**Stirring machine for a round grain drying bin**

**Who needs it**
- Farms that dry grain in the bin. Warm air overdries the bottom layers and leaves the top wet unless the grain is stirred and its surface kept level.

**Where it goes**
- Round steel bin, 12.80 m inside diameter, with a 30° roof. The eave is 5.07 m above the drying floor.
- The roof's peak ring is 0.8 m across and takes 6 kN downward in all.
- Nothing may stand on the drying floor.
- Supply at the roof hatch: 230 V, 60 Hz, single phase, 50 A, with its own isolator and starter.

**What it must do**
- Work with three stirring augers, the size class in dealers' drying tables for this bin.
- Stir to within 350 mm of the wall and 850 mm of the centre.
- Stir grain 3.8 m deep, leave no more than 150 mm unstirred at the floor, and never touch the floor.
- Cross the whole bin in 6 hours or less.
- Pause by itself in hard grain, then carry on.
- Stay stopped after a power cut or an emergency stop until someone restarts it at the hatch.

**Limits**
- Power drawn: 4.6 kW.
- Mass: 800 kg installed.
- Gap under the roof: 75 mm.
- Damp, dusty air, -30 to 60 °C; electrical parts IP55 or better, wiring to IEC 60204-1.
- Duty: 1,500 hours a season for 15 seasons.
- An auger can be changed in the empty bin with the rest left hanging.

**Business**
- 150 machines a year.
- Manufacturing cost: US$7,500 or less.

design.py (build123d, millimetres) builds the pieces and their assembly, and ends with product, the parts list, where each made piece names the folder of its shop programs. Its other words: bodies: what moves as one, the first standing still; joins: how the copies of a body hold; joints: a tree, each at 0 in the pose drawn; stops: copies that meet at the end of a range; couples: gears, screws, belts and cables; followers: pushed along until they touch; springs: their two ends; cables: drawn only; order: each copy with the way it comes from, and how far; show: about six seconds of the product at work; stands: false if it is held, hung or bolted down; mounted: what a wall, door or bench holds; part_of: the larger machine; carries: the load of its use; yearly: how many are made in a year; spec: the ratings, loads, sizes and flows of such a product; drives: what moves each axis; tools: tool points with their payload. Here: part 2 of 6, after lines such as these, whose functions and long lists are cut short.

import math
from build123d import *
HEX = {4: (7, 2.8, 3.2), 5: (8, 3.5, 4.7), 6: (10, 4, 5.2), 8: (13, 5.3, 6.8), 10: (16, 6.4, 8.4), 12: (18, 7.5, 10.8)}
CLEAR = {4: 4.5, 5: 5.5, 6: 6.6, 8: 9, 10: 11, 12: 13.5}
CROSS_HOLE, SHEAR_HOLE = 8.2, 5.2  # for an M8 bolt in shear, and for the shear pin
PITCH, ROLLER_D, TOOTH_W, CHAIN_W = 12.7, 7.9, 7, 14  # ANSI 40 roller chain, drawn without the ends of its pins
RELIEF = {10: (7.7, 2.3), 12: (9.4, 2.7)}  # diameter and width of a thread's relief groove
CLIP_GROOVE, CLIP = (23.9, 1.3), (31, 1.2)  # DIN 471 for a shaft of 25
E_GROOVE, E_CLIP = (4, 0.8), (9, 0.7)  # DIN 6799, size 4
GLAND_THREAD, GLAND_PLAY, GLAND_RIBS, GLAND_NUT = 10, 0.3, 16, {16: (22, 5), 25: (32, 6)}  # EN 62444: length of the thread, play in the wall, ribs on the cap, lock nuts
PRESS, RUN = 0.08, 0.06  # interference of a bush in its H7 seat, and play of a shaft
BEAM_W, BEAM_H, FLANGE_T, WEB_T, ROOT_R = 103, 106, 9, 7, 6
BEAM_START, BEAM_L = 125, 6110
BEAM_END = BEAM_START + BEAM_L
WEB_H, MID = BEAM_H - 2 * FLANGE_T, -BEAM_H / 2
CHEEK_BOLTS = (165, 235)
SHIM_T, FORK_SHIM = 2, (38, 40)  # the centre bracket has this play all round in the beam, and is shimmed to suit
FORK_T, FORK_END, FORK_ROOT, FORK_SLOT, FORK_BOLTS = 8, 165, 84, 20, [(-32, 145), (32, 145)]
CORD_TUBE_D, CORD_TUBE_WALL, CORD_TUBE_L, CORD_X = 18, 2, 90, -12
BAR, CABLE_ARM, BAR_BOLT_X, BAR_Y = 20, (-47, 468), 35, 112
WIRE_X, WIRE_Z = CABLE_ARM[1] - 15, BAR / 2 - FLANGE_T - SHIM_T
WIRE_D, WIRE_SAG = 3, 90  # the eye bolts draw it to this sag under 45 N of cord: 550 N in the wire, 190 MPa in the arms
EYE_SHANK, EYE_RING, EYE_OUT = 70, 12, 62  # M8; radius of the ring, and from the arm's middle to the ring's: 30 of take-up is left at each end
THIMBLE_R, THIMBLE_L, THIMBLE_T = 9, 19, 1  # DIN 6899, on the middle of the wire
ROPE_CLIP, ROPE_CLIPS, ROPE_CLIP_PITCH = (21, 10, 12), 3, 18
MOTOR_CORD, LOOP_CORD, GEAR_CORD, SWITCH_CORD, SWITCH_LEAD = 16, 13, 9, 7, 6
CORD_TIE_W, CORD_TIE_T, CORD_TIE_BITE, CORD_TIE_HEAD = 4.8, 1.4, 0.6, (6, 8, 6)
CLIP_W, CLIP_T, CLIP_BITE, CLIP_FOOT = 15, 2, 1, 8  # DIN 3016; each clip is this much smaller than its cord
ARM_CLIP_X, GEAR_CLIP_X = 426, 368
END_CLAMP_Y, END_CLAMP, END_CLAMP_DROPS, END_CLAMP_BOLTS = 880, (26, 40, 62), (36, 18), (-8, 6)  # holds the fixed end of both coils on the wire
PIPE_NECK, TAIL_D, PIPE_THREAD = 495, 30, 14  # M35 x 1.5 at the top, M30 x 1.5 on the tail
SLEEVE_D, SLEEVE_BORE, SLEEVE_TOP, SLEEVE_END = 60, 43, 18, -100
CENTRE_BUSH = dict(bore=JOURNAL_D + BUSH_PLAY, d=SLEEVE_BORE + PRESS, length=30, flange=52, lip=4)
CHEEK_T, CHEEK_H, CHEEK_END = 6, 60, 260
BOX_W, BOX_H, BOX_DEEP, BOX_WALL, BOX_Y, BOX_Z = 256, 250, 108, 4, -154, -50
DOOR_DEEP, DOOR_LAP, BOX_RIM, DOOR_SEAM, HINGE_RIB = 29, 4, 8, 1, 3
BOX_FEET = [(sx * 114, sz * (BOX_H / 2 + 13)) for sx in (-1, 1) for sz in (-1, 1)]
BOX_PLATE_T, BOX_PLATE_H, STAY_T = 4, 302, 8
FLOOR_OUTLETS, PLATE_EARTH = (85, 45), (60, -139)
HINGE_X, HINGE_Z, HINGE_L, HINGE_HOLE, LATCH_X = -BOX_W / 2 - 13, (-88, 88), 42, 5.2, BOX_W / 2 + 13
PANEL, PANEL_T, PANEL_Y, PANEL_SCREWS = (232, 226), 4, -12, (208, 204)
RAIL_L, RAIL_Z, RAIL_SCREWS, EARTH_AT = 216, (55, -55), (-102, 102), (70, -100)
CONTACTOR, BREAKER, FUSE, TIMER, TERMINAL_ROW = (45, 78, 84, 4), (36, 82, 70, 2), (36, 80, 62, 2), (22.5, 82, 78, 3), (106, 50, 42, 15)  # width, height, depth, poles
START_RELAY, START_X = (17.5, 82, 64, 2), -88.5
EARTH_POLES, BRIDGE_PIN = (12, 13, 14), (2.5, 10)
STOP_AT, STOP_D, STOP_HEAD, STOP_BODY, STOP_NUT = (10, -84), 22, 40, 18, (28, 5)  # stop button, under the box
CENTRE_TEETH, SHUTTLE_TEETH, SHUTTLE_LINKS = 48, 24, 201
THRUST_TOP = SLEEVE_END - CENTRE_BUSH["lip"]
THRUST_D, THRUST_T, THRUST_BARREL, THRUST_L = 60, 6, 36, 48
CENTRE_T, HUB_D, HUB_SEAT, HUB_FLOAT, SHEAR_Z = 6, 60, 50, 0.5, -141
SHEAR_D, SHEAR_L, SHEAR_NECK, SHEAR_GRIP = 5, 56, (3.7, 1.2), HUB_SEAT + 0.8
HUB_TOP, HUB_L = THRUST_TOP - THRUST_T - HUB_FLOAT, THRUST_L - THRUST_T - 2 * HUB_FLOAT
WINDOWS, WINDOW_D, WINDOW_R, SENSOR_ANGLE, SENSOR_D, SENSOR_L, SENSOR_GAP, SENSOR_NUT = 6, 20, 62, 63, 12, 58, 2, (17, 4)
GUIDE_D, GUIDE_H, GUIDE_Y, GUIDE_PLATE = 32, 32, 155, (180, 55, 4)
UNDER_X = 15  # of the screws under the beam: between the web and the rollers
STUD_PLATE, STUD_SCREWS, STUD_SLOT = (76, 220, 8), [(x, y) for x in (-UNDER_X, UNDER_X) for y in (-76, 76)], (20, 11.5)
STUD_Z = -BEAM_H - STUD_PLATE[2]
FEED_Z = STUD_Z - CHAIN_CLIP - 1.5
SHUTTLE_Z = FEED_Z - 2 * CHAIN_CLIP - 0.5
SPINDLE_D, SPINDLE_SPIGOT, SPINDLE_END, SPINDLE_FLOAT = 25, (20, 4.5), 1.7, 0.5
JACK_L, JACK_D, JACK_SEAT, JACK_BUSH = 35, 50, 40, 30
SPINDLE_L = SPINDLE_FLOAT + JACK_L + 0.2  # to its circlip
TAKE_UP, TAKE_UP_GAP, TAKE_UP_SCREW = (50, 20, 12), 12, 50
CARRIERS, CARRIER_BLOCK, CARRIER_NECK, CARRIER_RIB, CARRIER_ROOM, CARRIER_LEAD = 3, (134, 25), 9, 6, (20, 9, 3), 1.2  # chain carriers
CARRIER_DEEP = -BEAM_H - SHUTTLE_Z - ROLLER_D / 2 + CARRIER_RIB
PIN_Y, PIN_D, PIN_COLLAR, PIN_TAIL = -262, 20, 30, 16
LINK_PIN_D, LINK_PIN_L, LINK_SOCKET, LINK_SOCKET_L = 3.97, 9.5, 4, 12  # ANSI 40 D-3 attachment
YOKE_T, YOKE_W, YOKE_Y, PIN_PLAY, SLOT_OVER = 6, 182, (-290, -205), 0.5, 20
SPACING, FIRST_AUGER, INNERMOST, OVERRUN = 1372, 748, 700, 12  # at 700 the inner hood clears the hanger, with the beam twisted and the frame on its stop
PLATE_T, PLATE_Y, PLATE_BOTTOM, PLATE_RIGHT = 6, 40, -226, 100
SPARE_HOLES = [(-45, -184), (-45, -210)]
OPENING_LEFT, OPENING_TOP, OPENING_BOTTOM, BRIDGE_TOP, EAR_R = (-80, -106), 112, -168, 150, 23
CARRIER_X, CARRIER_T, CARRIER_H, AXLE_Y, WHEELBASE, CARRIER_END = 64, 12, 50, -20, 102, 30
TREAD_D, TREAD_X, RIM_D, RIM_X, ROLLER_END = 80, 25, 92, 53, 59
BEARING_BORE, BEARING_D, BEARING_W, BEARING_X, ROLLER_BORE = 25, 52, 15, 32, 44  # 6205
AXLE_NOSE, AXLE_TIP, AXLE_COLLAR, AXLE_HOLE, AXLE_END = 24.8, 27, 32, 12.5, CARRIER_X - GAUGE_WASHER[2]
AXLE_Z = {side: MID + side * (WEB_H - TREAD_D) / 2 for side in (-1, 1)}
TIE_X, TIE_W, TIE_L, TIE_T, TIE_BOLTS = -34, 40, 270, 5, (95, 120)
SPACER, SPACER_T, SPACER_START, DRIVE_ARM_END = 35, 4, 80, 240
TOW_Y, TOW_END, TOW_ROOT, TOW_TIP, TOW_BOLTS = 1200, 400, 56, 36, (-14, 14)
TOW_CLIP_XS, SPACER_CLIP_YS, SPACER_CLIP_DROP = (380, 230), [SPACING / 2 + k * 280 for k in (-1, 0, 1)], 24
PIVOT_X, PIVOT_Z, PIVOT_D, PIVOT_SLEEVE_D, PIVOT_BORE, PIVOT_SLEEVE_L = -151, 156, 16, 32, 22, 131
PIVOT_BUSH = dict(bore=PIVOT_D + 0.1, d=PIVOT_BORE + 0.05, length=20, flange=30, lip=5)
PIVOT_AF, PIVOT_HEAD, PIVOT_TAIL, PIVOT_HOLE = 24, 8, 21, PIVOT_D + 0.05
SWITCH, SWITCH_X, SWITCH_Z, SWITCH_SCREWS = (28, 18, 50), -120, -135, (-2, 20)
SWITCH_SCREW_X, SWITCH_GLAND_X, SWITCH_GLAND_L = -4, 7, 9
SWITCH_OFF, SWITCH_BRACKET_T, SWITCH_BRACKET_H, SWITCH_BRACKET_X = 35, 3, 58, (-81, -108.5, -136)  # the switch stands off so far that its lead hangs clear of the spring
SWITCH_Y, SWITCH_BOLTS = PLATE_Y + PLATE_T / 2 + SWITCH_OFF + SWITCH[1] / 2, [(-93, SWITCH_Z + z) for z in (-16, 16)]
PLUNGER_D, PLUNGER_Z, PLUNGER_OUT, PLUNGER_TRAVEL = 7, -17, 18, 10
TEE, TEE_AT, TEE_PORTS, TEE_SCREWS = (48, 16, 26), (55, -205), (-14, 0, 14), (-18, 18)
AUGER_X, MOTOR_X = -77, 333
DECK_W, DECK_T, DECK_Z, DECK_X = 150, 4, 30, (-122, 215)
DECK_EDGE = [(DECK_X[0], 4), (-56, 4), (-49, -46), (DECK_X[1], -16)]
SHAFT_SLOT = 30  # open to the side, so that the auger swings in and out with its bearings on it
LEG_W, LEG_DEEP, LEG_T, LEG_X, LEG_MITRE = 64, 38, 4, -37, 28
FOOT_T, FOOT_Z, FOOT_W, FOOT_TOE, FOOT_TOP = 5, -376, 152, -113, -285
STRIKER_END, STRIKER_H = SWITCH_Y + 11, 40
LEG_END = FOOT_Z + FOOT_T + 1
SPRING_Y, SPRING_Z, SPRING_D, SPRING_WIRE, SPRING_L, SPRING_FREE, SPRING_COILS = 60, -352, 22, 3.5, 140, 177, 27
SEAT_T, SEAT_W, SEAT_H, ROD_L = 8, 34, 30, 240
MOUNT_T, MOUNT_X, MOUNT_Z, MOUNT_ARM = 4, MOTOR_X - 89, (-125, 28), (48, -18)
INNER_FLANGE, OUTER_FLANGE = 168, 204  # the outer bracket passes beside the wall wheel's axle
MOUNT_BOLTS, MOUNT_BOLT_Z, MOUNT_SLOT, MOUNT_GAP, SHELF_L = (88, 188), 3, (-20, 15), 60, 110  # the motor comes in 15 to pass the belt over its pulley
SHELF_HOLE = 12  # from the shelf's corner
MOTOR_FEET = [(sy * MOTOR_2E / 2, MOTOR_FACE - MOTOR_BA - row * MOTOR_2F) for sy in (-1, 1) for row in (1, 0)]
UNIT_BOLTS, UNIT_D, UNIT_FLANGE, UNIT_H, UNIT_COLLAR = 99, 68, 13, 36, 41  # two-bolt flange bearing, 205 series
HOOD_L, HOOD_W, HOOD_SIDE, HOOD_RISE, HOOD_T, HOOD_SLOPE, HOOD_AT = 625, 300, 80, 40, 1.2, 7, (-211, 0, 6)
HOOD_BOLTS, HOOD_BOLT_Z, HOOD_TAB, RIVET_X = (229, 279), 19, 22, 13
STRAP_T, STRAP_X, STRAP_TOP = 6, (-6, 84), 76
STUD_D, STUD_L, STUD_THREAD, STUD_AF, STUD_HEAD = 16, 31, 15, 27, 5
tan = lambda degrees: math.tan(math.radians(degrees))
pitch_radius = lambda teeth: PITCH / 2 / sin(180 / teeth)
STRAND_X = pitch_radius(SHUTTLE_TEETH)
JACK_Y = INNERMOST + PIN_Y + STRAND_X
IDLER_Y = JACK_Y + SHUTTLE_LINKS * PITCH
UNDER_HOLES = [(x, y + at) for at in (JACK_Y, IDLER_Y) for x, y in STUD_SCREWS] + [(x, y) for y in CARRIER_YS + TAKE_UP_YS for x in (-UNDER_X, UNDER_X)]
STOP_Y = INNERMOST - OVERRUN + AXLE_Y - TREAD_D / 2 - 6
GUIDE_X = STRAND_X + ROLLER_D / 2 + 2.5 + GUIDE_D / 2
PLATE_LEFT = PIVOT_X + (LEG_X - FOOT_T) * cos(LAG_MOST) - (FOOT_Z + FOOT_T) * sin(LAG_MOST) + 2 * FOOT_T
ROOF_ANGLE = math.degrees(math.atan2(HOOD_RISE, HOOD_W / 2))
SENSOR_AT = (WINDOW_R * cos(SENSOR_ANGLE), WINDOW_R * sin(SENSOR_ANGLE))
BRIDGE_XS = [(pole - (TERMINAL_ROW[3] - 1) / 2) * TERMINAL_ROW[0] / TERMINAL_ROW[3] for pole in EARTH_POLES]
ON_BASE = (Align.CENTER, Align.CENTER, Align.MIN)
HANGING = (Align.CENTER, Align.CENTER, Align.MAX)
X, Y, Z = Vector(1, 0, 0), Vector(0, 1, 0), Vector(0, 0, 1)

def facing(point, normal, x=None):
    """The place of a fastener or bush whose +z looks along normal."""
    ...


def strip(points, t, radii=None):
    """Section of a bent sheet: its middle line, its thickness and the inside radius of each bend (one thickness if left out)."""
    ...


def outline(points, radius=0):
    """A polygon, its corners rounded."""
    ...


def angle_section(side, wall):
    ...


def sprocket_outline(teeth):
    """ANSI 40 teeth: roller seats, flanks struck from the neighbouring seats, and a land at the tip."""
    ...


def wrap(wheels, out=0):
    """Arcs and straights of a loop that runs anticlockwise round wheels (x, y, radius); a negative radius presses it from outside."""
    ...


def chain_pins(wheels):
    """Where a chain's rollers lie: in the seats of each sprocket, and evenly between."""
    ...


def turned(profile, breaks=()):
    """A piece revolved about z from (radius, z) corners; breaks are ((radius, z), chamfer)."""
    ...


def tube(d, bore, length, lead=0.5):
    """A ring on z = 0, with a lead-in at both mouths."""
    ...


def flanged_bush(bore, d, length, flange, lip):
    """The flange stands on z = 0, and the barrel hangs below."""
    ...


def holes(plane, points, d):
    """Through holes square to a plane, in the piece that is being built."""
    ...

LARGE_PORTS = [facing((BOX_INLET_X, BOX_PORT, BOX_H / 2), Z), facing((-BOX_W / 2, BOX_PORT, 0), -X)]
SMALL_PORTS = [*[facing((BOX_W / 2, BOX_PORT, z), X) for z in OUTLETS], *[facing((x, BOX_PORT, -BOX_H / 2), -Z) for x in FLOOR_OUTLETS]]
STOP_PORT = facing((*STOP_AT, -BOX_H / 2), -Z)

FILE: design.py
def make_control_box():
    with BuildPart() as box:
        with BuildSketch(Plane.XZ):
            RectangleRounded(BOX_W, BOX_H, 8)
        extrude(amount=BOX_DEEP)
        with BuildSketch(Plane.XZ.offset(BOX_DEEP)):  # rim
            RectangleRounded(BOX_W + 2 * DOOR_LAP, BOX_H + 2 * DOOR_LAP, 10)
        extrude(amount=-BOX_RIM)
        chamfer(box.edges().group_by(Axis.Y)[0], DOOR_SEAM)
        with BuildSketch(Plane.XZ.offset(BOX_WALL)):
            RectangleRounded(BOX_W - 2 * BOX_WALL, BOX_H - 2 * BOX_WALL, 4)
        extrude(amount=BOX_DEEP, mode=Mode.SUBTRACT)
        with BuildSketch(Plane.XZ):  # feet
            with Locations(*[(x, z - math.copysign(3, z)) for x, z in BOX_FEET]):
                RectangleRounded(24, 28, 3)
            with Locations(*BOX_FEET):
                Circle(CLEAR[6] / 2, mode=Mode.SUBTRACT)
        extrude(amount=BOX_WALL)
        with BuildSketch(Plane.XZ.offset(BOX_WALL)):  # panel bosses
            with GridLocations(*PANEL_SCREWS, 2, 2):
                Circle(6)
                Circle(2, mode=Mode.SUBTRACT)
        extrude(amount=-PANEL_Y - BOX_WALL)
        for z in HINGE_Z:
            for side in (-1, 1):
                with BuildSketch(Plane.XY.offset(z + side * HINGE_L * 3 / 8)):
                    add(outline([(HINGE_X - 6, -BOX_DEEP - 6), (HINGE_X + 6, -BOX_DEEP - 6), (HINGE_X + 6, 1 - BOX_DEEP), (1 - BOX_W / 2, 1 - BOX_DEEP), (1 - BOX_W / 2, 20 - BOX_DEEP), (HINGE_X - 6, 6 - BOX_DEEP)]))
                extrude(amount=HINGE_L / 8, both=True)
                with Locations((HINGE_X - 4, -BOX_DEEP, z + side * HINGE_L * 3 / 8)):  # each knuckle stands on two ribs
                    Box(4, 40, HINGE_L / 4 - 2 * HINGE_RIB, align=(Align.MAX, Align.CENTER, Align.CENTER), mode=Mode.SUBTRACT)
                with Locations((-BOX_W / 2, BOX_RIM - BOX_DEEP, z + side * HINGE_L * 3 / 8)):
                    Box(20, 20, HINGE_L / 4 - 2 * HINGE_RIB, align=(Align.MAX, Align.MIN, Align.CENTER), mode=Mode.SUBTRACT)
        holes(Plane.XY, [(HINGE_X, -BOX_DEEP)], HINGE_HOLE)
        with Locations(facing((LATCH_X - 3, -BOX_DEEP, 0), Y)):  # lug for the door screw
            Box(22, 24, 10, align=ON_BASE)
        with Locations(facing((LATCH_X, -BOX_DEEP, 0), -Y)):
            Hole(2, 10)
        for ports, d in ((LARGE_PORTS, 25), (SMALL_PORTS, 16), ([STOP_PORT], STOP_D)):
            with Locations(*ports):
                Hole((d + GLAND_PLAY) / 2, 2 * BOX_WALL)
    return box.part


def make_control_box_door():
    with BuildPart() as door:
        with BuildSketch(Plane.XZ.offset(BOX_DEEP)):
            RectangleRounded(BOX_W + 2 * DOOR_LAP, BOX_H + 2 * DOOR_LAP, 10)
        extrude(amount=DOOR_DEEP)
        fillet(door.edges().group_by(Axis.Y)[0], 5)
        chamfer(door.edges().group_by(Axis.Y)[-1], DOOR_SEAM)
        with BuildSketch(Plane.XZ.offset(BOX_DEEP)):
            RectangleRounded(BOX_W - 2 * BOX_WALL, BOX_H - 2 * BOX_WALL, 4)
        extrude(amount=DOOR_DEEP - BOX_WALL, mode=Mode.SUBTRACT)
        for z in HINGE_Z:
            with BuildSketch(Plane.XY.offset(z)):
                add(outline([(HINGE_X - 6, 6 - BOX_DEEP), (HINGE_X - 6, -BOX_DEEP - 6), (-BOX_W / 2, -BOX_DEEP - 18), (-BOX_W / 2, -BOX_DEEP), (HINGE_X + 6, -BOX_DEEP), (HINGE_X + 6, 6 - BOX_DEEP)]))
            extrude(amount=HINGE_L / 4 - 0.2, both=True)
        holes(Plane.XY, [(HINGE_X, -BOX_DEEP)], HINGE_HOLE)
        with Locations(facing((LATCH_X - 3, -BOX_DEEP, 0), -Y)):
            Box(22, 24, 7, align=ON_BASE)
        holes(Plane.XZ, [(LATCH_X, 0)], CLEAR[4])
    return door.part


def make_gear_panel():
    with BuildPart() as panel:
        with BuildSketch():
            RectangleRounded(*PANEL, 6)
            with GridLocations(*PANEL_SCREWS, 2, 2):
                Circle(CLEAR[4] / 2, mode=Mode.SUBTRACT)
        extrude(amount=PANEL_T)
        holes(Plane.XY, [(x, z) for x in RAIL_SCREWS for z in RAIL_Z] + [EARTH_AT], 4)
    return panel.part


def make_din_rail():
    with BuildPart() as rail:  # EN 60715, 35 x 7.5
        with BuildSketch(Plane.YZ):
            add(outline([(-13.5, 0), (13.5, 0), (13.5, 6.5), (17.5, 6.5), (17.5, 7.5), (12.5, 7.5), (12.5, 1), (-12.5, 1), (-12.5, 7.5), (-17.5, 7.5), (-17.5, 6.5), (-13.5, 6.5)]))
        extrude(amount=RAIL_L / 2, both=True)
        holes(Plane.XY, [(x, 0) for x in RAIL_SCREWS], CLEAR[4])
    return rail.part


def rail_device(width, height, deep, poles):
    """A unit that clips on the DIN rail, with a row of screw terminals above and below its nose."""
    with BuildPart() as device:
        with Locations((0, 0, 4)):
            Box(width, height, 0.7 * deep, align=ON_BASE)
            Box(width, min(45, height / 2), deep, align=ON_BASE)
        with BuildSketch(Plane.YZ):
            add(outline([(-16, 0), (16, 0), (16, 6.5), (17.5, 6.5), (17.5, 7.5), (-17.5, 7.5), (-17.5, 6.5), (-16, 6.5)]))
        extrude(amount=width, both=True, mode=Mode.SUBTRACT)
        with Locations((0, 0, 4 + 0.7 * deep)), GridLocations(width / poles, 0.78 * height, poles, 2):
            Hole(2.5, 5)
    return device.part


def make_contactor():
    return rail_device(*CONTACTOR)


def make_motor_breaker():
    return rail_device(*BREAKER)


def make_fuse_holder():
    return rail_device(*FUSE)


def make_timer():
    return rail_device(*TIMER)


def make_start_relay():
    return rail_device(*START_RELAY)


def make_terminal_row():
    with BuildPart() as row:
        add(rail_device(*TERMINAL_ROW))
        with Locations(*[(x, 0, 4 + TERMINAL_ROW[2]) for x in BRIDGE_XS]):
            Hole(BRIDGE_PIN[0] / 2, BRIDGE_PIN[1] + 1)
    return row.part


def make_earth_bridge():
    with BuildPart() as bridge:
        with Locations((BRIDGE_XS[1], 0)):
            Box(BRIDGE_XS[2] - BRIDGE_XS[0] + 6, 5, 4, align=ON_BASE)
        with Locations(*[(x, 0) for x in BRIDGE_XS]):
            Cylinder(BRIDGE_PIN[0] / 2 + 0.02, BRIDGE_PIN[1], align=HANGING)
    return bridge.part


def make_stop_button():
    r, head = STOP_D / 2, STOP_HEAD / 2
    # EN 60947-5-5, for a hole of 22.3; head and body are drawn as one
    return turned([(0, -STOP_BODY), (r, -STOP_BODY), (r, 0), (15, 0), (15, 10), (10, 10), (10, 17), (head, 19), (head, 26), (head - 5, 31), (0, 32)])


# ======== Beam

def make_beam():
    w, t, low, high = BEAM_W / 2, WEB_T / 2, FLANGE_T - BEAM_H, -FLANGE_T
    half = [(w, -BEAM_H), (w, low), (t, low), (t, high), (w, high), (w, 0)]
    with BuildPart() as beam:  # one rolled length; the steel stockholder saws, drills and taps it, as the shop takes no H section
        with BuildSketch(Plane.XZ.offset(-BEAM_END)) as section:
            add(outline(half + [(-x, z) for x, z in half[::-1]]))
            fillet(section.vertices().filter_by(lambda v: abs(v.X) < WEB_T), ROOT_R)
        extrude(amount=BEAM_L)
        holes(Plane.XY, FORK_BOLTS, CLEAR[10])
        holes(Plane.YZ, [(y, MID) for y in CHEEK_BOLTS] + [(STOP_Y, AXLE_Z[1])], CLEAR[12])
        with Locations(*[(x, y, -BEAM_H) for x, y in UNDER_HOLES]):
            Cylinder(4, FLANGE_T, align=ON_BASE, mode=Mode.SUBTRACT)  # M8
    return beam.part


def make_cord_tube():
    return tube(CORD_TUBE_D, CORD_TUBE_D - 2 * CORD_TUBE_WALL, CORD_TUBE_L, 0)


def make_cable_arm():
    with BuildPart() as arm:
        with BuildSketch(Plane.YZ.offset(CABLE_ARM[0])):
            Rectangle(BAR, BAR, align=(Align.CENTER, Align.MIN))
        extrude(amount=CABLE_ARM[1] - CABLE_ARM[0])
        holes(Plane.XY, [(-BAR_BOLT_X, 0), (BAR_BOLT_X, 0)], CLEAR[8])
        holes(Plane.XY, [(ARM_CLIP_X, 0), (GEAR_CLIP_X, 0)], CLEAR[6])
        holes(Plane.XZ, [(WIRE_X, BAR / 2)], CLEAR[8])
    return arm.part


def make_eye_bolt():
    with BuildPart() as eye:  # the ring lies about the origin; two nuts on the long thread tension the wire
        Torus(EYE_RING, 4, rotation=(90, 0, 0))
        with Locations((0, 0, -EYE_RING)):
            Cone(4, 3, 4, align=HANGING)
        with Locations((0, 0, -EYE_RING - 4)):
            Cylinder(4, EYE_SHANK, align=HANGING)
    return eye.part


def make_thimble():
    seat = THIMBLE_R - WIRE_D / 2
    drop = lambda out: Face(Wire(wrap([(0, 0, seat), (THIMBLE_L, 0, 1.5 * THIMBLE_T)], out)))
    with BuildPart() as thimble:  # its point looks along x
        extrude(drop(WIRE_D / 2), amount=WIRE_D / 2 + THIMBLE_T, both=True)
        extrude(drop(WIRE_D) - drop(0), amount=WIRE_D / 2, both=True, mode=Mode.SUBTRACT)
        extrude(drop(-THIMBLE_T), amount=WIRE_D, both=True, mode=Mode.SUBTRACT)
    return thimble.part


def make_rope_clip():
    w, deep, h = ROPE_CLIP
    with BuildPart() as clip:  # DIN 741, on the carrying wire, which runs along y; saddle, U-bolt and nuts are drawn as one
        with BuildSketch():
            SlotOverall(w, deep)
        extrude(amount=h / 2, both=True)
        with GridLocations(w - deep, 0, 2, 1):
            Cylinder(2, h + 4, align=ON_BASE)
            with Locations((0, 0, h / 2)):
                add(hexagon(4, HEX[4][2]))
        with BuildSketch(Plane.XZ):  # the wire, and its tail below it
            with Locations((0, -WIRE_D / 2)):
                SlotCenterToCenter(WIRE_D, WIRE_D, rotation=90)
        extrude(amount=deep, both=True, mode=Mode.SUBTRACT)
    return clip.part


def make_end_clamp():
    (w, length, h), top = END_CLAMP, 14
    with BuildPart() as clamp:  # four bolts draw its halves on to the wire, which runs along y, and on to both cords; they are drawn as one
        with BuildSketch(Plane.XZ):
            with Locations((0, top)):
                RectangleRounded(w, h, 4, align=(Align.CENTER, Align.MAX))
            Circle(WIRE_D / 2, mode=Mode.SUBTRACT)
            for cord, drop in zip((MOTOR_CORD, SWITCH_CORD), END_CLAMP_DROPS):
                with Locations((0, -drop)):
                    Circle((cord - CLIP_BITE) / 2, mode=Mode.SUBTRACT)
        extrude(amount=length / 2, both=True)
        with Locations(*[facing((side * w / 2, y * length / 4, z), X * side) for side in (-1, 1) for y in (-1, 1) for z in END_CLAMP_BOLTS]):
            add(hexagon(4, HEX[4][2]))
    return clamp.part


def make_cord_tie():
    with BuildPart() as tie:  # drawn tight round the motor cord, which lies at +y, and the switch cord
        for out, mode in ((CORD_TIE_T, Mode.ADD), (0, Mode.SUBTRACT)):
            with BuildSketch():
                with Locations((0, SWITCH_CORD / 2)):
                    Circle(MOTOR_CORD / 2 - CORD_TIE_BITE + out)
                with Locations((0, -MOTOR_CORD / 2)):
                    Circle(SWITCH_CORD / 2 - CORD_TIE_BITE + out)
                Polygon(*[(x * (d / 2 - CORD_TIE_BITE + out), y) for x, d, y in ((-1, MOTOR_CORD, SWITCH_CORD / 2), (-1, SWITCH_CORD, -MOTOR_CORD / 2), (1, SWITCH_CORD, -MOTOR_CORD / 2),
                                                                                   (1, MOTOR_CORD, SWITCH_CORD / 2))], align=None)
            extrude(amount=CORD_TIE_W / 2, both=True, mode=mode)
        with Locations((MOTOR_CORD / 2 - CORD_TIE_BITE + 0.2, SWITCH_CORD / 2, 0)):
            Box(*CORD_TIE_HEAD, align=(Align.MIN, Align.CENTER, Align.CENTER))
    return tie.part


def clip_loop(cord):
    """The middle of a clip's loop, from its bolt."""
    r = (cord - CLIP_BITE) / 2 + CLIP_T
    return Vector(0, r + CLIP_FOOT, r)


def cord_clip(cord):
    _, out, r = clip_loop(cord)
    with BuildPart() as clip:  # the cord runs along x
        with BuildSketch(Plane.YZ):
            with Locations((out, 0)):
                Rectangle(out + CLIP_FOOT - 1, CLIP_T, align=(Align.MAX, Align.MIN))
            with Locations((out, r)):
                Circle(r)
                Circle(r - CLIP_T, mode=Mode.SUBTRACT)
        extrude(amount=CLIP_W / 2, both=True)
        Hole(CLEAR[6] / 2)
    return clip.part


def greased_sleeve(d, bore, length, nipple):
    """A seat for two bushes, tapped M6 between them for a grease nipple."""
    with BuildPart() as sleeve:
        add(tube(d, bore, length, 0.8))
        with Locations(facing((0, 0, nipple), X)):
            Cylinder(3, d, align=ON_BASE, mode=Mode.SUBTRACT)
    return sleeve.part


def make_centre_sleeve():
    return greased_sleeve(SLEEVE_D, SLEEVE_BORE, SLEEVE_TOP - SLEEVE_END, MID - SLEEVE_END)


def make_grease_nipple():
    with BuildPart() as nipple:  # DIN 71412
        add(hexagon(4, 3))
        add(turned([(0, -5.5), (3, -5.5), (3, 0), (2.4, 0), (2.4, 6), (3.25, 7.5), (2, 10.5), (0, 10.5)]))
    return nipple.part


def make_centre_bush():
    return flanged_bush(**CENTRE_BUSH)


def make_sleeve_cheek():
    root = math.sqrt((SLEEVE_D / 2) ** 2 - (WEB_T / 2 + SHIM_T) ** 2)
    with BuildPart() as cheek:  # x runs along the beam
        with BuildSketch() as face:
            with Locations((root, MID)):
                Rectangle(CHEEK_END - root, CHEEK_H, align=(Align.MIN, Align.CENTER))
            fillet(face.vertices().group_by(Axis.X)[-1], 10)
        extrude(amount=CHEEK_T)
        holes(Plane.XY, [(y, MID) for y in CHEEK_BOLTS], CLEAR[12])
    return cheek.part


def make_cheek_shim():
    with BuildPart() as shim:
        with BuildSketch():
            with Locations((BEAM_START, MID)):
                RectangleRounded(CHEEK_END - BEAM_START, CHEEK_H, 10, align=(Align.MIN, Align.CENTER))
        extrude(amount=SHIM_T)
        holes(Plane.XY, [(y, MID) for y in CHEEK_BOLTS], CLEAR[12])
    return shim.part


def make_fork_shim():
    with BuildPart() as shim:
        with BuildSketch():
            RectangleRounded(*FORK_SHIM, 3)
        extrude(amount=SHIM_T)
        Hole(CLEAR[10] / 2)
    return shim.part


def make_sleeve_fork():
    with BuildPart() as fork:  # bolted inside a flange, it brings the beam's twist to the sleeve
        with BuildSketch():
            add(outline([(-FORK_ROOT / 2, 0), (FORK_ROOT / 2, 0), (BEAM_W / 2, BEAM_START), (BEAM_W / 2, FORK_END), (-BEAM_W / 2, FORK_END), (-BEAM_W / 2, BEAM_START)], 5))
            Circle(SLEEVE_D / 2 + 0.15, mode=Mode.SUBTRACT)
            with Locations((0, FORK_END)):
                SlotCenterToCenter(2 * (FORK_END - BEAM_START - 4), FORK_SLOT, rotation=90, mode=Mode.SUBTRACT)
        extrude(amount=FORK_T)
        holes(Plane.XY, FORK_BOLTS, CLEAR[10])
        holes(Plane.XY, [(-BAR_BOLT_X, BAR_Y), (BAR_BOLT_X, BAR_Y)], CLEAR[8])
        holes(Plane.XY, [SENSOR_AT], SENSOR_D + 0.5)  # the lower fork holds the sweep sensor here, and the upper one leads the drum's torque rod
    return fork.part


def make_sweep_sensor():
    return turned([(0, 0), (SENSOR_D / 2, 0), (SENSOR_D / 2, SENSOR_L - 6), (4, SENSOR_L - 6), (4, SENSOR_L), (0, SENSOR_L)])


def make_box_stay():
    with BuildPart() as stay:  # between the forks' outer faces, so that the sleeve's top is free to grip
        with BuildSketch():
            with Locations((-SLEEVE_D / 2, MID)):
                Rectangle(-BOX_Y - BOX_PLATE_T - SLEEVE_D / 2, WEB_H - 2 * SHIM_T - 4, align=(Align.MAX, Align.CENTER))
        extrude(amount=STAY_T)
    return stay.part


def make_box_plate():
    with BuildPart() as plate:
        with BuildSketch():
            RectangleRounded(BOX_W, BOX_PLATE_H, 5)
            with GridLocations(BOX_W / 2, 0, 2, 1):
                RectangleRounded(70, BOX_H - 40, 15, mode=Mode.SUBTRACT)
        extrude(amount=BOX_PLATE_T)
        holes(Plane.XY, BOX_FEET, CLEAR[6])
        holes(Plane.XY, [PLATE_EARTH], 4)
    return plate.part


# ======== Trolley feed

def make_centre_sprocket():
    with BuildPart() as sprocket:
        with BuildSketch():
            add(sprocket_outline(CENTRE_TEETH))
            Circle(HUB_SEAT / 2 + 0.15, mode=Mode.SUBTRACT)
            with PolarLocations(WINDOW_R, WINDOWS):
                Circle(WINDOW_D / 2, mode=Mode.SUBTRACT)  # the sweep sensor counts these
        extrude(amount=CENTRE_T / 2, both=True)
    return sprocket.part


def make_thrust_collar():
    b, barrel = TAIL_D / 2 + 0.04, THRUST_BARREL / 2 - 0.05
    with BuildPart() as collar:  # the nut draws it tight on the pipe's step; its top face carries the beam
        add(turned([(b, -THRUST_L), (barrel, -THRUST_L), (barrel, -THRUST_T), (THRUST_D / 2, -THRUST_T), (THRUST_D / 2, 0), (b, 0)],
                   [((b, 0), 0.5), ((b, -THRUST_L), 0.3), ((barrel, -THRUST_L), 0.5)]))
        holes(Plane.YZ, [(0, SHEAR_Z - THRUST_TOP)], SHEAR_HOLE)
    return collar.part


def make_sprocket_hub():
    b, step = THRUST_BARREL / 2, FEED_Z + CENTRE_T / 2 - HUB_TOP
    with BuildPart() as hub:  # free on the thrust collar: only the shear pin keeps it from turning
        add(turned([(b, -HUB_L), (HUB_SEAT / 2, -HUB_L), (HUB_SEAT / 2, step), (HUB_D / 2, step), (HUB_D / 2, 0), (b, 0)],
                   [((b, 0), 0.8), ((b, -HUB_L), 0.8), ((HUB_SEAT / 2, -HUB_L), 0.8)]))
        holes(Plane.YZ, [(0, SHEAR_Z - HUB_TOP)], SHEAR_HOLE)
    return hub.part


SHEAR_GROOVES = [(SHEAR_NECK[0], (THRUST_BARREL - SHEAR_NECK[1]) / 2, SHEAR_NECK[1]), (E_GROOVE[0], SHEAR_GRIP / 2, E_GROOVE[1])]  # diameter, from the middle, width


def make_shear_pin():
    r, end = SHEAR_D / 2, SHEAR_L / 2
    half = [*[corner for d, z, w in SHEAR_GROOVES for corner in ((r, z), (d / 2, z), (d / 2, z + w), (r, z + w))], (r, end), (0, end)]
    # necked where the hub meets the thrust collar, with a clip at each end
    return turned([(x, -z) for x, z in half[::-1]] + half, [((r, z), 0.4) for z in (-end, end)])


def make_shear_pin_clip():
    with BuildPart() as clip:
        add(tube(E_CLIP[0], E_GROOVE[0], E_CLIP[1], 0))
        Box(E_CLIP[0], 0.8 * E_GROOVE[0], 4 * E_CLIP[1], align=(Align.MIN, Align.CENTER, Align.CENTER), mode=Mode.SUBTRACT)
    return clip.part


def hub_sprocket(teeth, rows, hub_d, hub_l, bore, key=None):
    """A stock sprocket: rows of teeth at heights over the face of its hub; key is (width, radius to the keyway's floor)."""
    with BuildPart() as sprocket:
        Cylinder(hub_d / 2, hub_l, align=ON_BASE)
        for z in rows:
            with BuildSketch(Plane.XY.offset(z)):
                add(sprocket_outline(teeth))
            extrude(amount=TOOTH_W / 2, both=True)
        Hole(bore / 2)
        if key:
            Box(key[1], key[0], 4 * hub_l, align=(Align.MIN, Align.CENTER, Align.CENTER), mode=Mode.SUBTRACT)
            with Locations(facing((0, 0, hub_l - 6), Y)):
                Cylinder(3, hub_d, align=ON_BASE, mode=Mode.SUBTRACT)  # M6 set screw
    return sprocket.part


JACK_ROWS = [STUD_Z - SPINDLE_FLOAT - z for z in (FEED_Z, SHUTTLE_Z)]


def make_jack_hub():
    b, seat, (first, second) = JACK_BUSH / 2, JACK_SEAT / 2 - 0.05, JACK_ROWS
    a, c = first + TOOTH_W / 2, second - TOOTH_W / 2
    # a plate wheel is welded against each shoulder
    return turned([(b, 0), (seat, 0), (seat, a), (JACK_D / 2, a), (JACK_D / 2, c), (seat, c), (seat, JACK_L), (b, JACK_L)], [((b, 0), 0.6), ((b, JACK_L), 0.6), ((seat, 0), 0.5), ((seat, JACK_L), 1.5)])


def make_jack_sprocket():
    with BuildPart() as sprocket:
        with BuildSketch():
            add(sprocket_outline(SHUTTLE_TEETH))
            Circle(JACK_SEAT / 2, mode=Mode.SUBTRACT)
        extrude(amount=TOOTH_W / 2, both=True)
    return sprocket.part


def make_idler_sprocket():
    return hub_sprocket(SHUTTLE_TEETH, JACK_ROWS[1:], JACK_SEAT, JACK_L, SPINDLE_D)


def make_sprocket_spindle():
    r, root, (spigot, deep) = (SPINDLE_D - RUN) / 2, CLIP_GROOVE[0] / 2, SPINDLE_SPIGOT
    groove = SPINDLE_L + CLIP_GROOVE[1]
    # plug-welded into its stud plate from behind, and dressed flush
    return turned([(0, -deep), (spigot / 2, -deep), (spigot / 2, 0), (r, 0), (r, SPINDLE_L), (root, SPINDLE_L), (root, groove), (r, groove), (r, groove + SPINDLE_END), (0, groove + SPINDLE_END)],
                  [((spigot / 2, -deep), 1), ((r, groove + SPINDLE_END), 0.5)])


def roller_chain(wheels):
    pins, plate, half = chain_pins(wheels), (CHAIN_W - ROLLER_D) / 4, PITCH / 2 + 5.2
    side = outline([(x * along, y * across) for x, y, turn in ((1, -1, 1), (1, 1, -1), (-1, 1, 1), (-1, -1, -1)) for along, across in ((half - 3, 5.5), (half, 2.3))[::turn]])
    with BuildPart() as inner:
        with BuildSketch(Plane.XY.offset(ROLLER_D / 2), Plane.XY.offset(-ROLLER_D / 2 - plate)):
            add(side)
        extrude(amount=plate)
        with BuildSketch(), GridLocations(PITCH, 0, 2, 1):
            RegularPolygon(ROLLER_D / 2, 8)
        extrude(amount=ROLLER_D / 2, both=True)
    outer = Solid.extrude(side, Z * plate)
    places = [Pos((a + b) / 2) * Rot(0, 0, math.degrees(math.atan2(b.Y - a.Y, b.X - a.X))) for a, b in zip(pins, pins[1:] + pins[:1])]
    return Compound([place * inner.solid() for place in places[:-1:2]] + [place * Pos(0, 0, z) * outer for place in places[1::2] for z in (CHAIN_W / 2 - plate, -CHAIN_W / 2)])


def make_feed_chain():
    guide = STRAND_X - GUIDE_X
    return roller_chain([(0, 0, pitch_radius(CENTRE_TEETH)), (GUIDE_X, GUIDE_Y, guide), (0, JACK_Y, STRAND_X), (-GUIDE_X, GUIDE_Y, guide)])


def make_shuttle_chain():
    return roller_chain([(0, JACK_Y, STRAND_X), (0, IDLER_Y, STRAND_X)])


def make_guide_plate():
    with BuildPart() as plate:
        with BuildSketch():
            with Locations((0, BEAM_START)):
                RectangleRounded(*GUIDE_PLATE[:2], 8, align=(Align.CENTER, Align.MIN))
        extrude(amount=GUIDE_PLATE[2])
        holes(Plane.XY, FORK_BOLTS, CLEAR[10])
        holes(Plane.XY, [(-GUIDE_X, GUIDE_Y), (GUIDE_X, GUIDE_Y)], CLEAR[8])
    return plate.part


def make_chain_guide():
    return tube(GUIDE_D, 8.5, GUIDE_H)


def make_stud_plate():
    with BuildPart() as plate:  # slotted to tension the chain
        with BuildSketch():
            RectangleRounded(*STUD_PLATE[:2], 8)
            with Locations(*STUD_SCREWS):
                SlotCenterToCenter(*STUD_SLOT, rotation=90, mode=Mode.SUBTRACT)
        extrude(amount=STUD_PLATE[2])
        Hole(SPINDLE_SPIGOT[0] / 2 + 0.15)
    return plate.part


def make_take_up_block():
    with BuildPart() as block:  # its screw pushes a stud plate outward
        Box(*TAKE_UP, align=HANGING)
        holes(Plane.XY, [(-UNDER_X, 0), (UNDER_X, 0)], CLEAR[8])
        holes(Plane.XZ, [(0, -TAKE_UP[2] / 2)], 6)
    return block.part


def make_chain_carrier():
    (w, t), (room_w, room_h, corner) = CARRIER_BLOCK, CARRIER_ROOM
    rib = CARRIER_RIB - CARRIER_DEEP
    with BuildPart() as carrier:  # y is up; each strand hangs by its upper link plates on two ribs, and the drive pin passes below
        Box(w, CARRIER_DEEP, t, align=(Align.CENTER, Align.MAX, Align.CENTER))
        with BuildSketch():
            with Locations((-STRAND_X, rib), (STRAND_X, rib)):
                RectangleRounded(room_w, room_h, corner, align=(Align.CENTER, Align.MIN))
                Rectangle(CARRIER_NECK, 2 * CARRIER_RIB)
        extrude(amount=t, both=True, mode=Mode.SUBTRACT)
        chamfer(carrier.edges().filter_by(lambda e: abs(e.center().Z) > t / 2 - 0.01 and abs(abs(e.center().X) - STRAND_X) < room_w / 2 + 0.01 and e.center().Y > 0.1 - CARRIER_DEEP), CARRIER_LEAD)
        holes(Plane.XZ, [(-UNDER_X, 0), (UNDER_X, 0)], CLEAR[8])
    return carrier.part


def threaded_end(d, shoulder, length):
    """Corners of a thread and its relief, from the tip up to a shoulder."""
    root, width = RELIEF[d]
    return [(d / 2, shoulder - length), (d / 2, shoulder - width), (root / 2, shoulder - width), (root / 2, shoulder)]


def headed_pin(af, head, d, length, tail, relieved):
    """A pin from hexagon bar: the head stands on z = 0, the shank hangs below and ends in a shoulder and an M12 thread."""
    end = threaded_end(12, -length, tail) if relieved else [(6, -length - tail), (6, -length)]
    with BuildPart() as pin:
        with BuildSketch():
            RegularPolygon(af / 2, 6, major_radius=False)
        extrude(amount=head)
        add(turned([(0, 0), (0, -length - tail), *end, (d / 2, -length), (d / 2, 0)], [((6, -length - tail), 1), ((d / 2, -length), 0.4)]))
    return pin.part


def make_shoulder_screw():
    return headed_pin(STUD_AF, STUD_HEAD, STUD_D - RUN, STUD_L, STUD_THREAD, relieved=True)


def make_drive_pin():
    top, r, shoulder = SHUTTLE_Z - CHAIN_W / 2 - OPENING_BOTTOM - YOKE_T, PIN_D / 2, -YOKE_T - PIN_PLAY
    # seated on both long pins of one link of the shuttle chain; it slides and turns in the yoke's slot, and its collar and washer keep it upright
    with BuildPart() as pin:
        add(turned([(0, shoulder - PIN_TAIL), *threaded_end(10, shoulder, PIN_TAIL), (r, shoulder), (r, 0), (PIN_COLLAR / 2, 0), (PIN_COLLAR / 2, top), (0, top)],
                   [((5, shoulder - PIN_TAIL), 0.8), ((PIN_COLLAR / 2, top), 1)]))
        with Locations((0, 0, top)), GridLocations(0, PITCH, 1, 2):
            Hole(LINK_SOCKET / 2, LINK_SOCKET_L)
    return pin.part


def make_link_pin():
    return turned([(0, -LINK_PIN_L), (LINK_PIN_D / 2, -LINK_PIN_L), (LINK_PIN_D / 2, 0), (0, 0)], [((LINK_PIN_D / 2, -LINK_PIN_L), 0.4)])  # only what stands out of the chain


def make_yoke():
    with BuildPart() as yoke:
        with BuildSketch():
            add(outline([(-YOKE_W / 2, YOKE_Y[0]), (YOKE_W / 2, YOKE_Y[0]), (YOKE_W / 2, PIN_Y + 28), (0, YOKE_Y[1]), (-YOKE_W / 2, YOKE_Y[1])], 6))
            with Locations((0, PIN_Y)):
                SlotCenterToCenter(2 * (STRAND_X + SLOT_OVER), PIN_D + PIN_PLAY, mode=Mode.SUBTRACT)
        extrude(amount=YOKE_T)
    return yoke.part


def tie_angle(length, ends, more=()):
    with BuildPart() as angle:  # runs along z; the leg along x is bolted under the trolleys
        with BuildSketch():
            add(angle_section(SPACER, SPACER_T))
        extrude(amount=length)
        holes(Plane.XZ, [(SPACER / 2 + 2, z) for z in [*[abs(end - (y - SPACER_START)) for end in ends for y in TIE_BOLTS], *more]], CLEAR[8])
    return angle.part


def make_trolley_spacer():
    with BuildPart() as spacer:
        add(tie_angle(SPACING - 2 * SPACER_START, (0, SPACING - 2 * SPACER_START), [TOW_Y - SPACER_START + y for y in TOW_BOLTS]))
        holes(Plane.YZ, [(SPACER_CLIP_DROP, y - SPACER_START) for y in SPACER_CLIP_YS], CLEAR[6])
    return spacer.part

def make_tow_arm():
    root, tip = TIE_X - TIE_W / 2, TOW_END
    with BuildPart() as arm:  # draws out the coiled cords
        with BuildSketch():
            add(outline([(root, -TOW_ROOT / 2), (tip, -TOW_TIP / 2), (tip, TOW_TIP / 2), (root, TOW_ROOT / 2)], 5))
        extrude(amount=TIE_T)
        holes(Plane.XY, [(TIE_X, y) for y in TOW_BOLTS], CLEAR[8])
        holes(Plane.XY, [(x, 0) for x in TOW_CLIP_XS], CLEAR[6])
    return arm.part


def make_drive_arm():
    return tie_angle(DRIVE_ARM_END - SPACER_START, (DRIVE_ARM_END - SPACER_START,))


# ======== Trolley

def make_trolley_plate():
    side, low, high, right = CARRIER_X + CARRIER_T, AXLE_Z[-1] - CARRIER_H / 2, AXLE_Z[-1] + CARRIER_H / 2, AXLE_Z[1] + CARRIER_H / 2
    with BuildPart() as plate:  # a closed frame round the beam and its chains; y is up
        with BuildSketch():
            add(outline([(PLATE_LEFT, PLATE_BOTTOM), (PLATE_RIGHT, PLATE_BOTTOM), (PLATE_RIGHT, right + 4), (side + 2, 20), (side, BRIDGE_TOP),
                         (PIVOT_X - EAR_R + 5, BRIDGE_TOP), (PLATE_LEFT, 40)], 6))
            with Locations((PIVOT_X, PIVOT_Z)):
                Circle(EAR_R)
                Circle(PIVOT_SLEEVE_D / 2 + 0.15, mode=Mode.SUBTRACT)
            add(outline([(OPENING_LEFT[0], OPENING_BOTTOM), (side, OPENING_BOTTOM), (side, right + 3), (BEAM_W / 2 + 6, 14), (BEAM_W / 2 - 3, OPENING_TOP), (OPENING_LEFT[1], OPENING_TOP),
                         (OPENING_LEFT[1], high + 40), (-side, high), (-side, low), (OPENING_LEFT[0], low - 30)], 6), mode=Mode.SUBTRACT)
        extrude(amount=PLATE_T / 2, both=True)
        holes(Plane.XY, [(TEE_AT[0] + x, TEE_AT[1]) for x in TEE_SCREWS], 4)
        holes(Plane.XY, SPARE_HOLES + SWITCH_BOLTS, CLEAR[8])
    return plate.part


def make_roller_carrier():
    with BuildPart() as carrier:
        Box(WHEELBASE + 2 * CARRIER_END, CARRIER_H, CARRIER_T, align=ON_BASE)
        with GridLocations(WHEELBASE, 0, 2, 1):
            Hole(AXLE_HOLE / 2)
    return carrier.part


def make_tie_plate():
    with BuildPart() as plate:
        with BuildSketch():
            RectangleRounded(TIE_W, TIE_L, 5)
        extrude(amount=TIE_T)
        holes(Plane.XY, [(0, side * y) for side in (-1, 1) for y in TIE_BOLTS], CLEAR[8])
    return plate.part


def make_spring_seat():
    start = PLATE_Y + PLATE_T / 2 - SPRING_Y
    with BuildPart() as seat:
        with BuildSketch() as face:
            with Locations((start, 0)):
                Rectangle(SEAT_W, SEAT_H, align=(Align.MIN, Align.CENTER))
            fillet(face.vertices().group_by(Axis.X)[-1], 10)
        extrude(amount=SEAT_T / 2, both=True)
        Hole(5)  # M10
    return seat.part


def make_pivot_sleeve():
    return tube(PIVOT_SLEEVE_D, PIVOT_BORE, PIVOT_SLEEVE_L)


def make_pivot_bush():
    return flanged_bush(**PIVOT_BUSH)


def make_pivot_pin():
    return headed_pin(PIVOT_AF, PIVOT_HEAD, PIVOT_D, DECK_W, PIVOT_TAIL, relieved=False)


def make_roller():
    b, seat = ROLLER_BORE / 2, BEARING_D / 2 - 0.01
    # z is the distance from the beam's web; the rim runs against the edge of the flange
    return turned([(b, TREAD_X), (TREAD_D / 2, TREAD_X), (TREAD_D / 2, RIM_X), (RIM_D / 2, RIM_X), (RIM_D / 2, ROLLER_END), (seat, ROLLER_END), (seat, BEARING_X), (b, BEARING_X)],
                  [((TREAD_D / 2, TREAD_X), 1), ((RIM_D / 2, ROLLER_END), 1), ((seat, ROLLER_END), 1)])


def make_roller_axle():
    nose, seat = AXLE_NOSE / 2, BEARING_BORE / 2 + 0.005
    shoulder, groove, root = BEARING_X + BEARING_W, BEARING_X - CLIP_GROOVE[1], CLIP_GROOVE[0] / 2
    # tapped M12: with its bolt out, a roller slides along the beam and out of its trolley
    return turned([(6, AXLE_TIP), (nose, AXLE_TIP), (nose, groove), (root, groove), (root, BEARING_X), (seat, BEARING_X), (seat, shoulder), (AXLE_COLLAR / 2, shoulder),
                   (AXLE_COLLAR / 2, AXLE_END), (6, AXLE_END)], [((nose, AXLE_TIP), 0.6), ((seat, BEARING_X), 0.3)])


def make_roller_bearing_inner():
    return tube(33.6, BEARING_BORE, BEARING_W, 0)


def make_roller_bearing_outer():
    return tube(BEARING_D, 33.8, BEARING_W, 0)


def make_circlip():
    with BuildPart() as clip:
        add(tube(CLIP[0], CLIP_GROOVE[0], CLIP[1], 0))
        Box(CLIP[0], 3, 4 * CLIP[1], align=(Align.MIN, Align.CENTER, Align.CENTER), mode=Mode.SUBTRACT)
    return clip.part


def make_switch_tee():
    w, t, h = TEE
    with BuildPart() as tee:  # takes the switch's lead into the loop
        Box(w, t, h)
        chamfer(tee.edges().filter_by(Axis.Y), 2.5)
        with Locations(*[(x, 0, -h / 2) for x in TEE_PORTS]):
            Cylinder(6, 9, align=HANGING)
        holes(Plane.XZ, [(x, 0) for x in TEE_SCREWS], CLEAR[4])
    return tee.part


def make_bridging_plug():
    # closes the switch loop on the last tee's through port
    return turned([(5.8, 0), (7.5, 0), (7.5, 14), (5, 20), (0, 20), (0, 8), (5.8, 8)])


def make_switch_bracket():
    (heel, web, toe), t = SWITCH_BRACKET_X, SWITCH_BRACKET_T
    with BuildPart() as bracket:  # y = 0 is the trolley plate's face
        with BuildSketch(Plane.XY.offset(SWITCH_Z)):
            add(strip([(heel, t / 2), (web, t / 2), (web, SWITCH_OFF - t / 2), (toe, SWITCH_OFF - t / 2)], t))
        extrude(amount=SWITCH_BRACKET_H / 2, both=True)
        ends = bracket.edges().filter_by(Axis.Y).group_by(Axis.X)
        fillet(ends[0] + ends[-1], 4)
        holes(Plane.XZ, SWITCH_BOLTS, CLEAR[8])
        holes(Plane.XZ, [(SWITCH_X + SWITCH_SCREW_X, SWITCH_Z + z) for z in SWITCH_SCREWS], 4)
    return bracket.part


def make_overload_switch():
    w, t, h = SWITCH
    with BuildPart() as switch:
        Box(w, t, h)
        chamfer(switch.edges().filter_by(Axis.Y), 2.5)
        with Locations((SWITCH_GLAND_X, 0, -h / 2)):
            Cylinder(6, SWITCH_GLAND_L, align=HANGING)
        with Locations(facing((-w / 2, 0, PLUNGER_Z), -X)):
            Hole(PLUNGER_D / 2 + 0.05, 8 + PLUNGER_TRAVEL)
        with Locations(facing((3 - w / 2, 0, PLUNGER_Z), X)):
            Cylinder(PLUNGER_D / 2 + 1.05, 5 + PLUNGER_TRAVEL, align=ON_BASE, mode=Mode.SUBTRACT)
        holes(Plane.XZ, [(SWITCH_SCREW_X, z) for z in SWITCH_SCREWS], CLEAR[4])
        with Locations((0, t / 2, 0)):
            Box(0.6, 1, h, mode=Mode.SUBTRACT)  # the cover's seam
    return switch.part


def make_switch_plunger():
    with BuildPart() as plunger:  # z = 0 is the face of the switch
        with Locations((0, 0, -3)):
            Cylinder(PLUNGER_D / 2, PLUNGER_OUT + 3, align=ON_BASE)
            fillet(plunger.edges().sort_by(Axis.Z)[-1], 2.5)
            Cylinder(PLUNGER_D / 2 + 1, 5, align=HANGING)
    return plunger.part


def make_overload_spring():
    return tube(SPRING_D, SPRING_D - 2 * SPRING_WIRE, SPRING_L, 0)


# ======== Drive frame

def shaft_slot(top):
    """The auger's way into the plate under this height, as a tool to cut with."""
    with BuildPart(mode=Mode.PRIVATE) as tool:
        with BuildSketch(Plane.XY.offset(top)):
            with Locations((DECK_X[0], 0)):
                SlotCenterToCenter(2 * (AUGER_X - DECK_X[0]), SHAFT_SLOT)
        extrude(amount=-2 * FOOT_T)
    return tool.part


def make_drive_deck():
    side, top = (DECK_W - DECK_T) / 2, DECK_Z - DECK_T / 2
    with BuildPart() as deck:
        with BuildSketch(Plane.YZ.offset(DECK_X[0])):
            add(strip([(-side, -60), (-side, top), (side, top), (side, -60)], DECK_T))
        extrude(amount=DECK_X[1] - DECK_X[0])
        with BuildSketch(Plane.XZ):
            add(outline([*DECK_EDGE, (DECK_X[1], -70), (DECK_X[0], -70)]))
        extrude(amount=DECK_W, both=True, mode=Mode.SUBTRACT)
        holes(Plane.XZ, [(0, 0)], PIVOT_HOLE)
        holes(Plane.XZ, [(x, MOUNT_BOLT_Z) for x in MOUNT_BOLTS], CLEAR[10])
        add(shaft_slot(DECK_Z), mode=Mode.SUBTRACT)
        holes(Plane.XY, [(AUGER_X, y * UNIT_BOLTS / 2) for y in (-1, 1)], CLEAR[10])
    return deck.part


def make_bearing_leg():
    side, web, tip = (LEG_W - LEG_T) / 2, LEG_X - LEG_T / 2, LEG_X - LEG_DEEP
    with BuildPart() as leg:
        with BuildSketch(Plane.XY.offset(LEG_END)):
            add(strip([(tip, -side), (web, -side), (web, side), (tip, side)], LEG_T))
        extrude(amount=DECK_Z - DECK_T - LEG_END)
        with BuildSketch(Plane.XZ):
            add(outline([(tip, LEG_END), (tip + LEG_MITRE, LEG_END), (tip, LEG_END + LEG_MITRE)]))
        extrude(amount=LEG_W, both=True, mode=Mode.SUBTRACT)
    return leg.part


def make_bearing_foot():
    with BuildPart() as foot:  # its upstand takes the springs and strikes the switch
        with BuildSketch(Plane.XZ):
            add(strip([(FOOT_TOE, FOOT_Z - FOOT_T / 2), (LEG_X + FOOT_T / 2, FOOT_Z - FOOT_T / 2), (LEG_X + FOOT_T / 2, FOOT_TOP)], FOOT_T))
        extrude(amount=FOOT_W / 2, both=True)
        chamfer(foot.edges().filter_by(Axis.Z).group_by(Axis.X)[0], 16)
        with BuildSketch(Plane.YZ.offset(LEG_X)):  # striker
            add(outline([(0, FOOT_TOP), (STRIKER_END, FOOT_TOP), (STRIKER_END, FOOT_TOP - STRIKER_H), (FOOT_W / 2, FOOT_TOP - STRIKER_H - 12), (0, FOOT_TOP - STRIKER_H - 12)]))
        extrude(amount=FOOT_T)
        chamfer(foot.edges().filter_by(Axis.X).group_by(Axis.Z)[-1], 10)
        add(shaft_slot(FOOT_Z), mode=Mode.SUBTRACT)
        holes(Plane.XY.offset(FOOT_Z), [(AUGER_X, y * UNIT_BOLTS / 2) for y in (-1, 1)], CLEAR[10])
        with BuildSketch(Plane.YZ.offset(LEG_X)):
            with Locations((-SPRING_Y, SPRING_Z - 1.5), (SPRING_Y, SPRING_Z - 1.5)):
                SlotCenterToCenter(7, 11.5, rotation=90)
        extrude(amount=FOOT_T, mode=Mode.SUBTRACT)
    return foot.part


def hood_bolts():
    """x and z of the hood's bolts in the drive frame."""
    return [(p.X, p.Z) for p in ((HOOD * Pos(x, 0, HOOD_BOLT_Z)).position for x in HOOD_BOLTS)]


def make_hood_strap():
    side, low = HOOD_W / 2 - HOOD_T - STRAP_T / 2, DECK_Z + STRAP_T / 2
    with BuildPart() as strap:
        with BuildSketch(Plane.YZ.offset(STRAP_X[0])):
            add(strip([(-side, STRAP_TOP), (-side, low), (side, low), (side, STRAP_TOP)], STRAP_T))
        extrude(amount=STRAP_X[1] - STRAP_X[0])
        holes(Plane.XZ, hood_bolts(), 6)
    return strap.part


def motor_bracket(side, flange):
    """Half of the motor's mount, on the side of the deck where y has this sign; its flange begins at this x."""
    arm, web = side * (DECK_W + MOUNT_T) / 2, MOUNT_X - MOUNT_T / 2
    with BuildPart() as mount:
        with BuildSketch(Plane.XY.offset(MOUNT_Z[0])):
            add(strip([(MOUNT_ARM[0], arm), (web, arm), (web, side * MOUNT_GAP / 2)], MOUNT_T))
        extrude(amount=MOUNT_Z[1] - MOUNT_Z[0])
        with BuildSketch(Plane.XZ):
            add(outline([(0, MOUNT_ARM[1]), (0, MOUNT_Z[0] - 1), (flange, MOUNT_Z[0] - 1), (flange, MOUNT_ARM[1] - 12), (flange - 12, MOUNT_ARM[1])]))
            with Locations(*[(x + sum(MOUNT_SLOT) / 2, MOUNT_BOLT_Z) for x in MOUNT_BOLTS]):
                SlotCenterToCenter(MOUNT_SLOT[1] - MOUNT_SLOT[0], CLEAR[10])  # belt tension
        extrude(amount=DECK_W, both=True, mode=Mode.SUBTRACT)
        holes(Plane.YZ.offset(MOUNT_X), MOTOR_FEET, CLEAR[8])
    return mount.part


def make_outer_motor_bracket():
    return motor_bracket(1, OUTER_FLANGE)


def make_inner_motor_bracket():
    arm, low = -(DECK_W + MOUNT_T) / 2, MOUNT_Z[0] - 3 * MOUNT_T
    with BuildPart() as mount:
        add(motor_bracket(-1, INNER_FLANGE))
        with BuildSketch(Plane.YZ.offset(INNER_FLANGE)):  # shelf
            add(strip([(arm, MOUNT_Z[0]), (arm, low), (arm - SHELF_L, low)], MOUNT_T))
        extrude(amount=MOUNT_X - INNER_FLANGE - 3 * MOUNT_T)
        holes(Plane.XY, [(INNER_FLANGE + SHELF_HOLE, arm - SHELF_L + SHELF_HOLE)], CLEAR[6])
    return mount.part


def make_hood():
    side = (HOOD_W - HOOD_T) / 2
    with BuildPart() as hood:
        with BuildSketch(Plane.YZ):
            add(strip([(-side, 0), (-side, HOOD_SIDE), (0, HOOD_SIDE + side * tan(ROOF_ANGLE)), (side, HOOD_SIDE), (side, 0)], HOOD_T))
        extrude(amount=HOOD_L)
        with BuildSketch(Plane.XZ):  # open slots, so that the hood lifts off its loosened bolts
            with Locations(*[(x, 0) for x in HOOD_BOLTS]):
                SlotCenterToCenter(2 * HOOD_BOLT_Z, CLEAR[6], rotation=90)
        extrude(amount=HOOD_W, both=True, mode=Mode.SUBTRACT)
        with Locations(*[end * rivet for end in HOOD_ENDS for rivet in hood_rivets()]):
            Cylinder(2.1, 4 * HOOD_T, mode=Mode.SUBTRACT)
    return hood.part


def hood_edges():
    """For each of the hood's four inside faces: a plane at the hood's end with x along the edge and z outward, and the edge's length."""
    side, eave = HOOD_W / 2 - HOOD_T, HOOD_SIDE - HOOD_T / 2 * tan(45 - ROOF_ANGLE / 2)
    corners = [Vector(0, -side, 0), Vector(0, -side, eave), Vector(0, 0, eave + side * tan(ROOF_ANGLE)), Vector(0, side, eave), Vector(0, side, 0)]
    return [(Plane((a + b) / 2, x_dir=b - a, z_dir=X.cross(b - a)), (b - a).length) for a, b in zip(corners, corners[1:])]


def hood_rivets():
    return [Location(Plane(plane.origin + plane.x_dir * s + X * RIVET_X + plane.z_dir * HOOD_T, x_dir=plane.x_dir, z_dir=plane.z_dir))
            for plane, length in hood_edges() for s in ((0,) if length < HOOD_SIDE else (18 - length / 2, length / 2 - 18))]
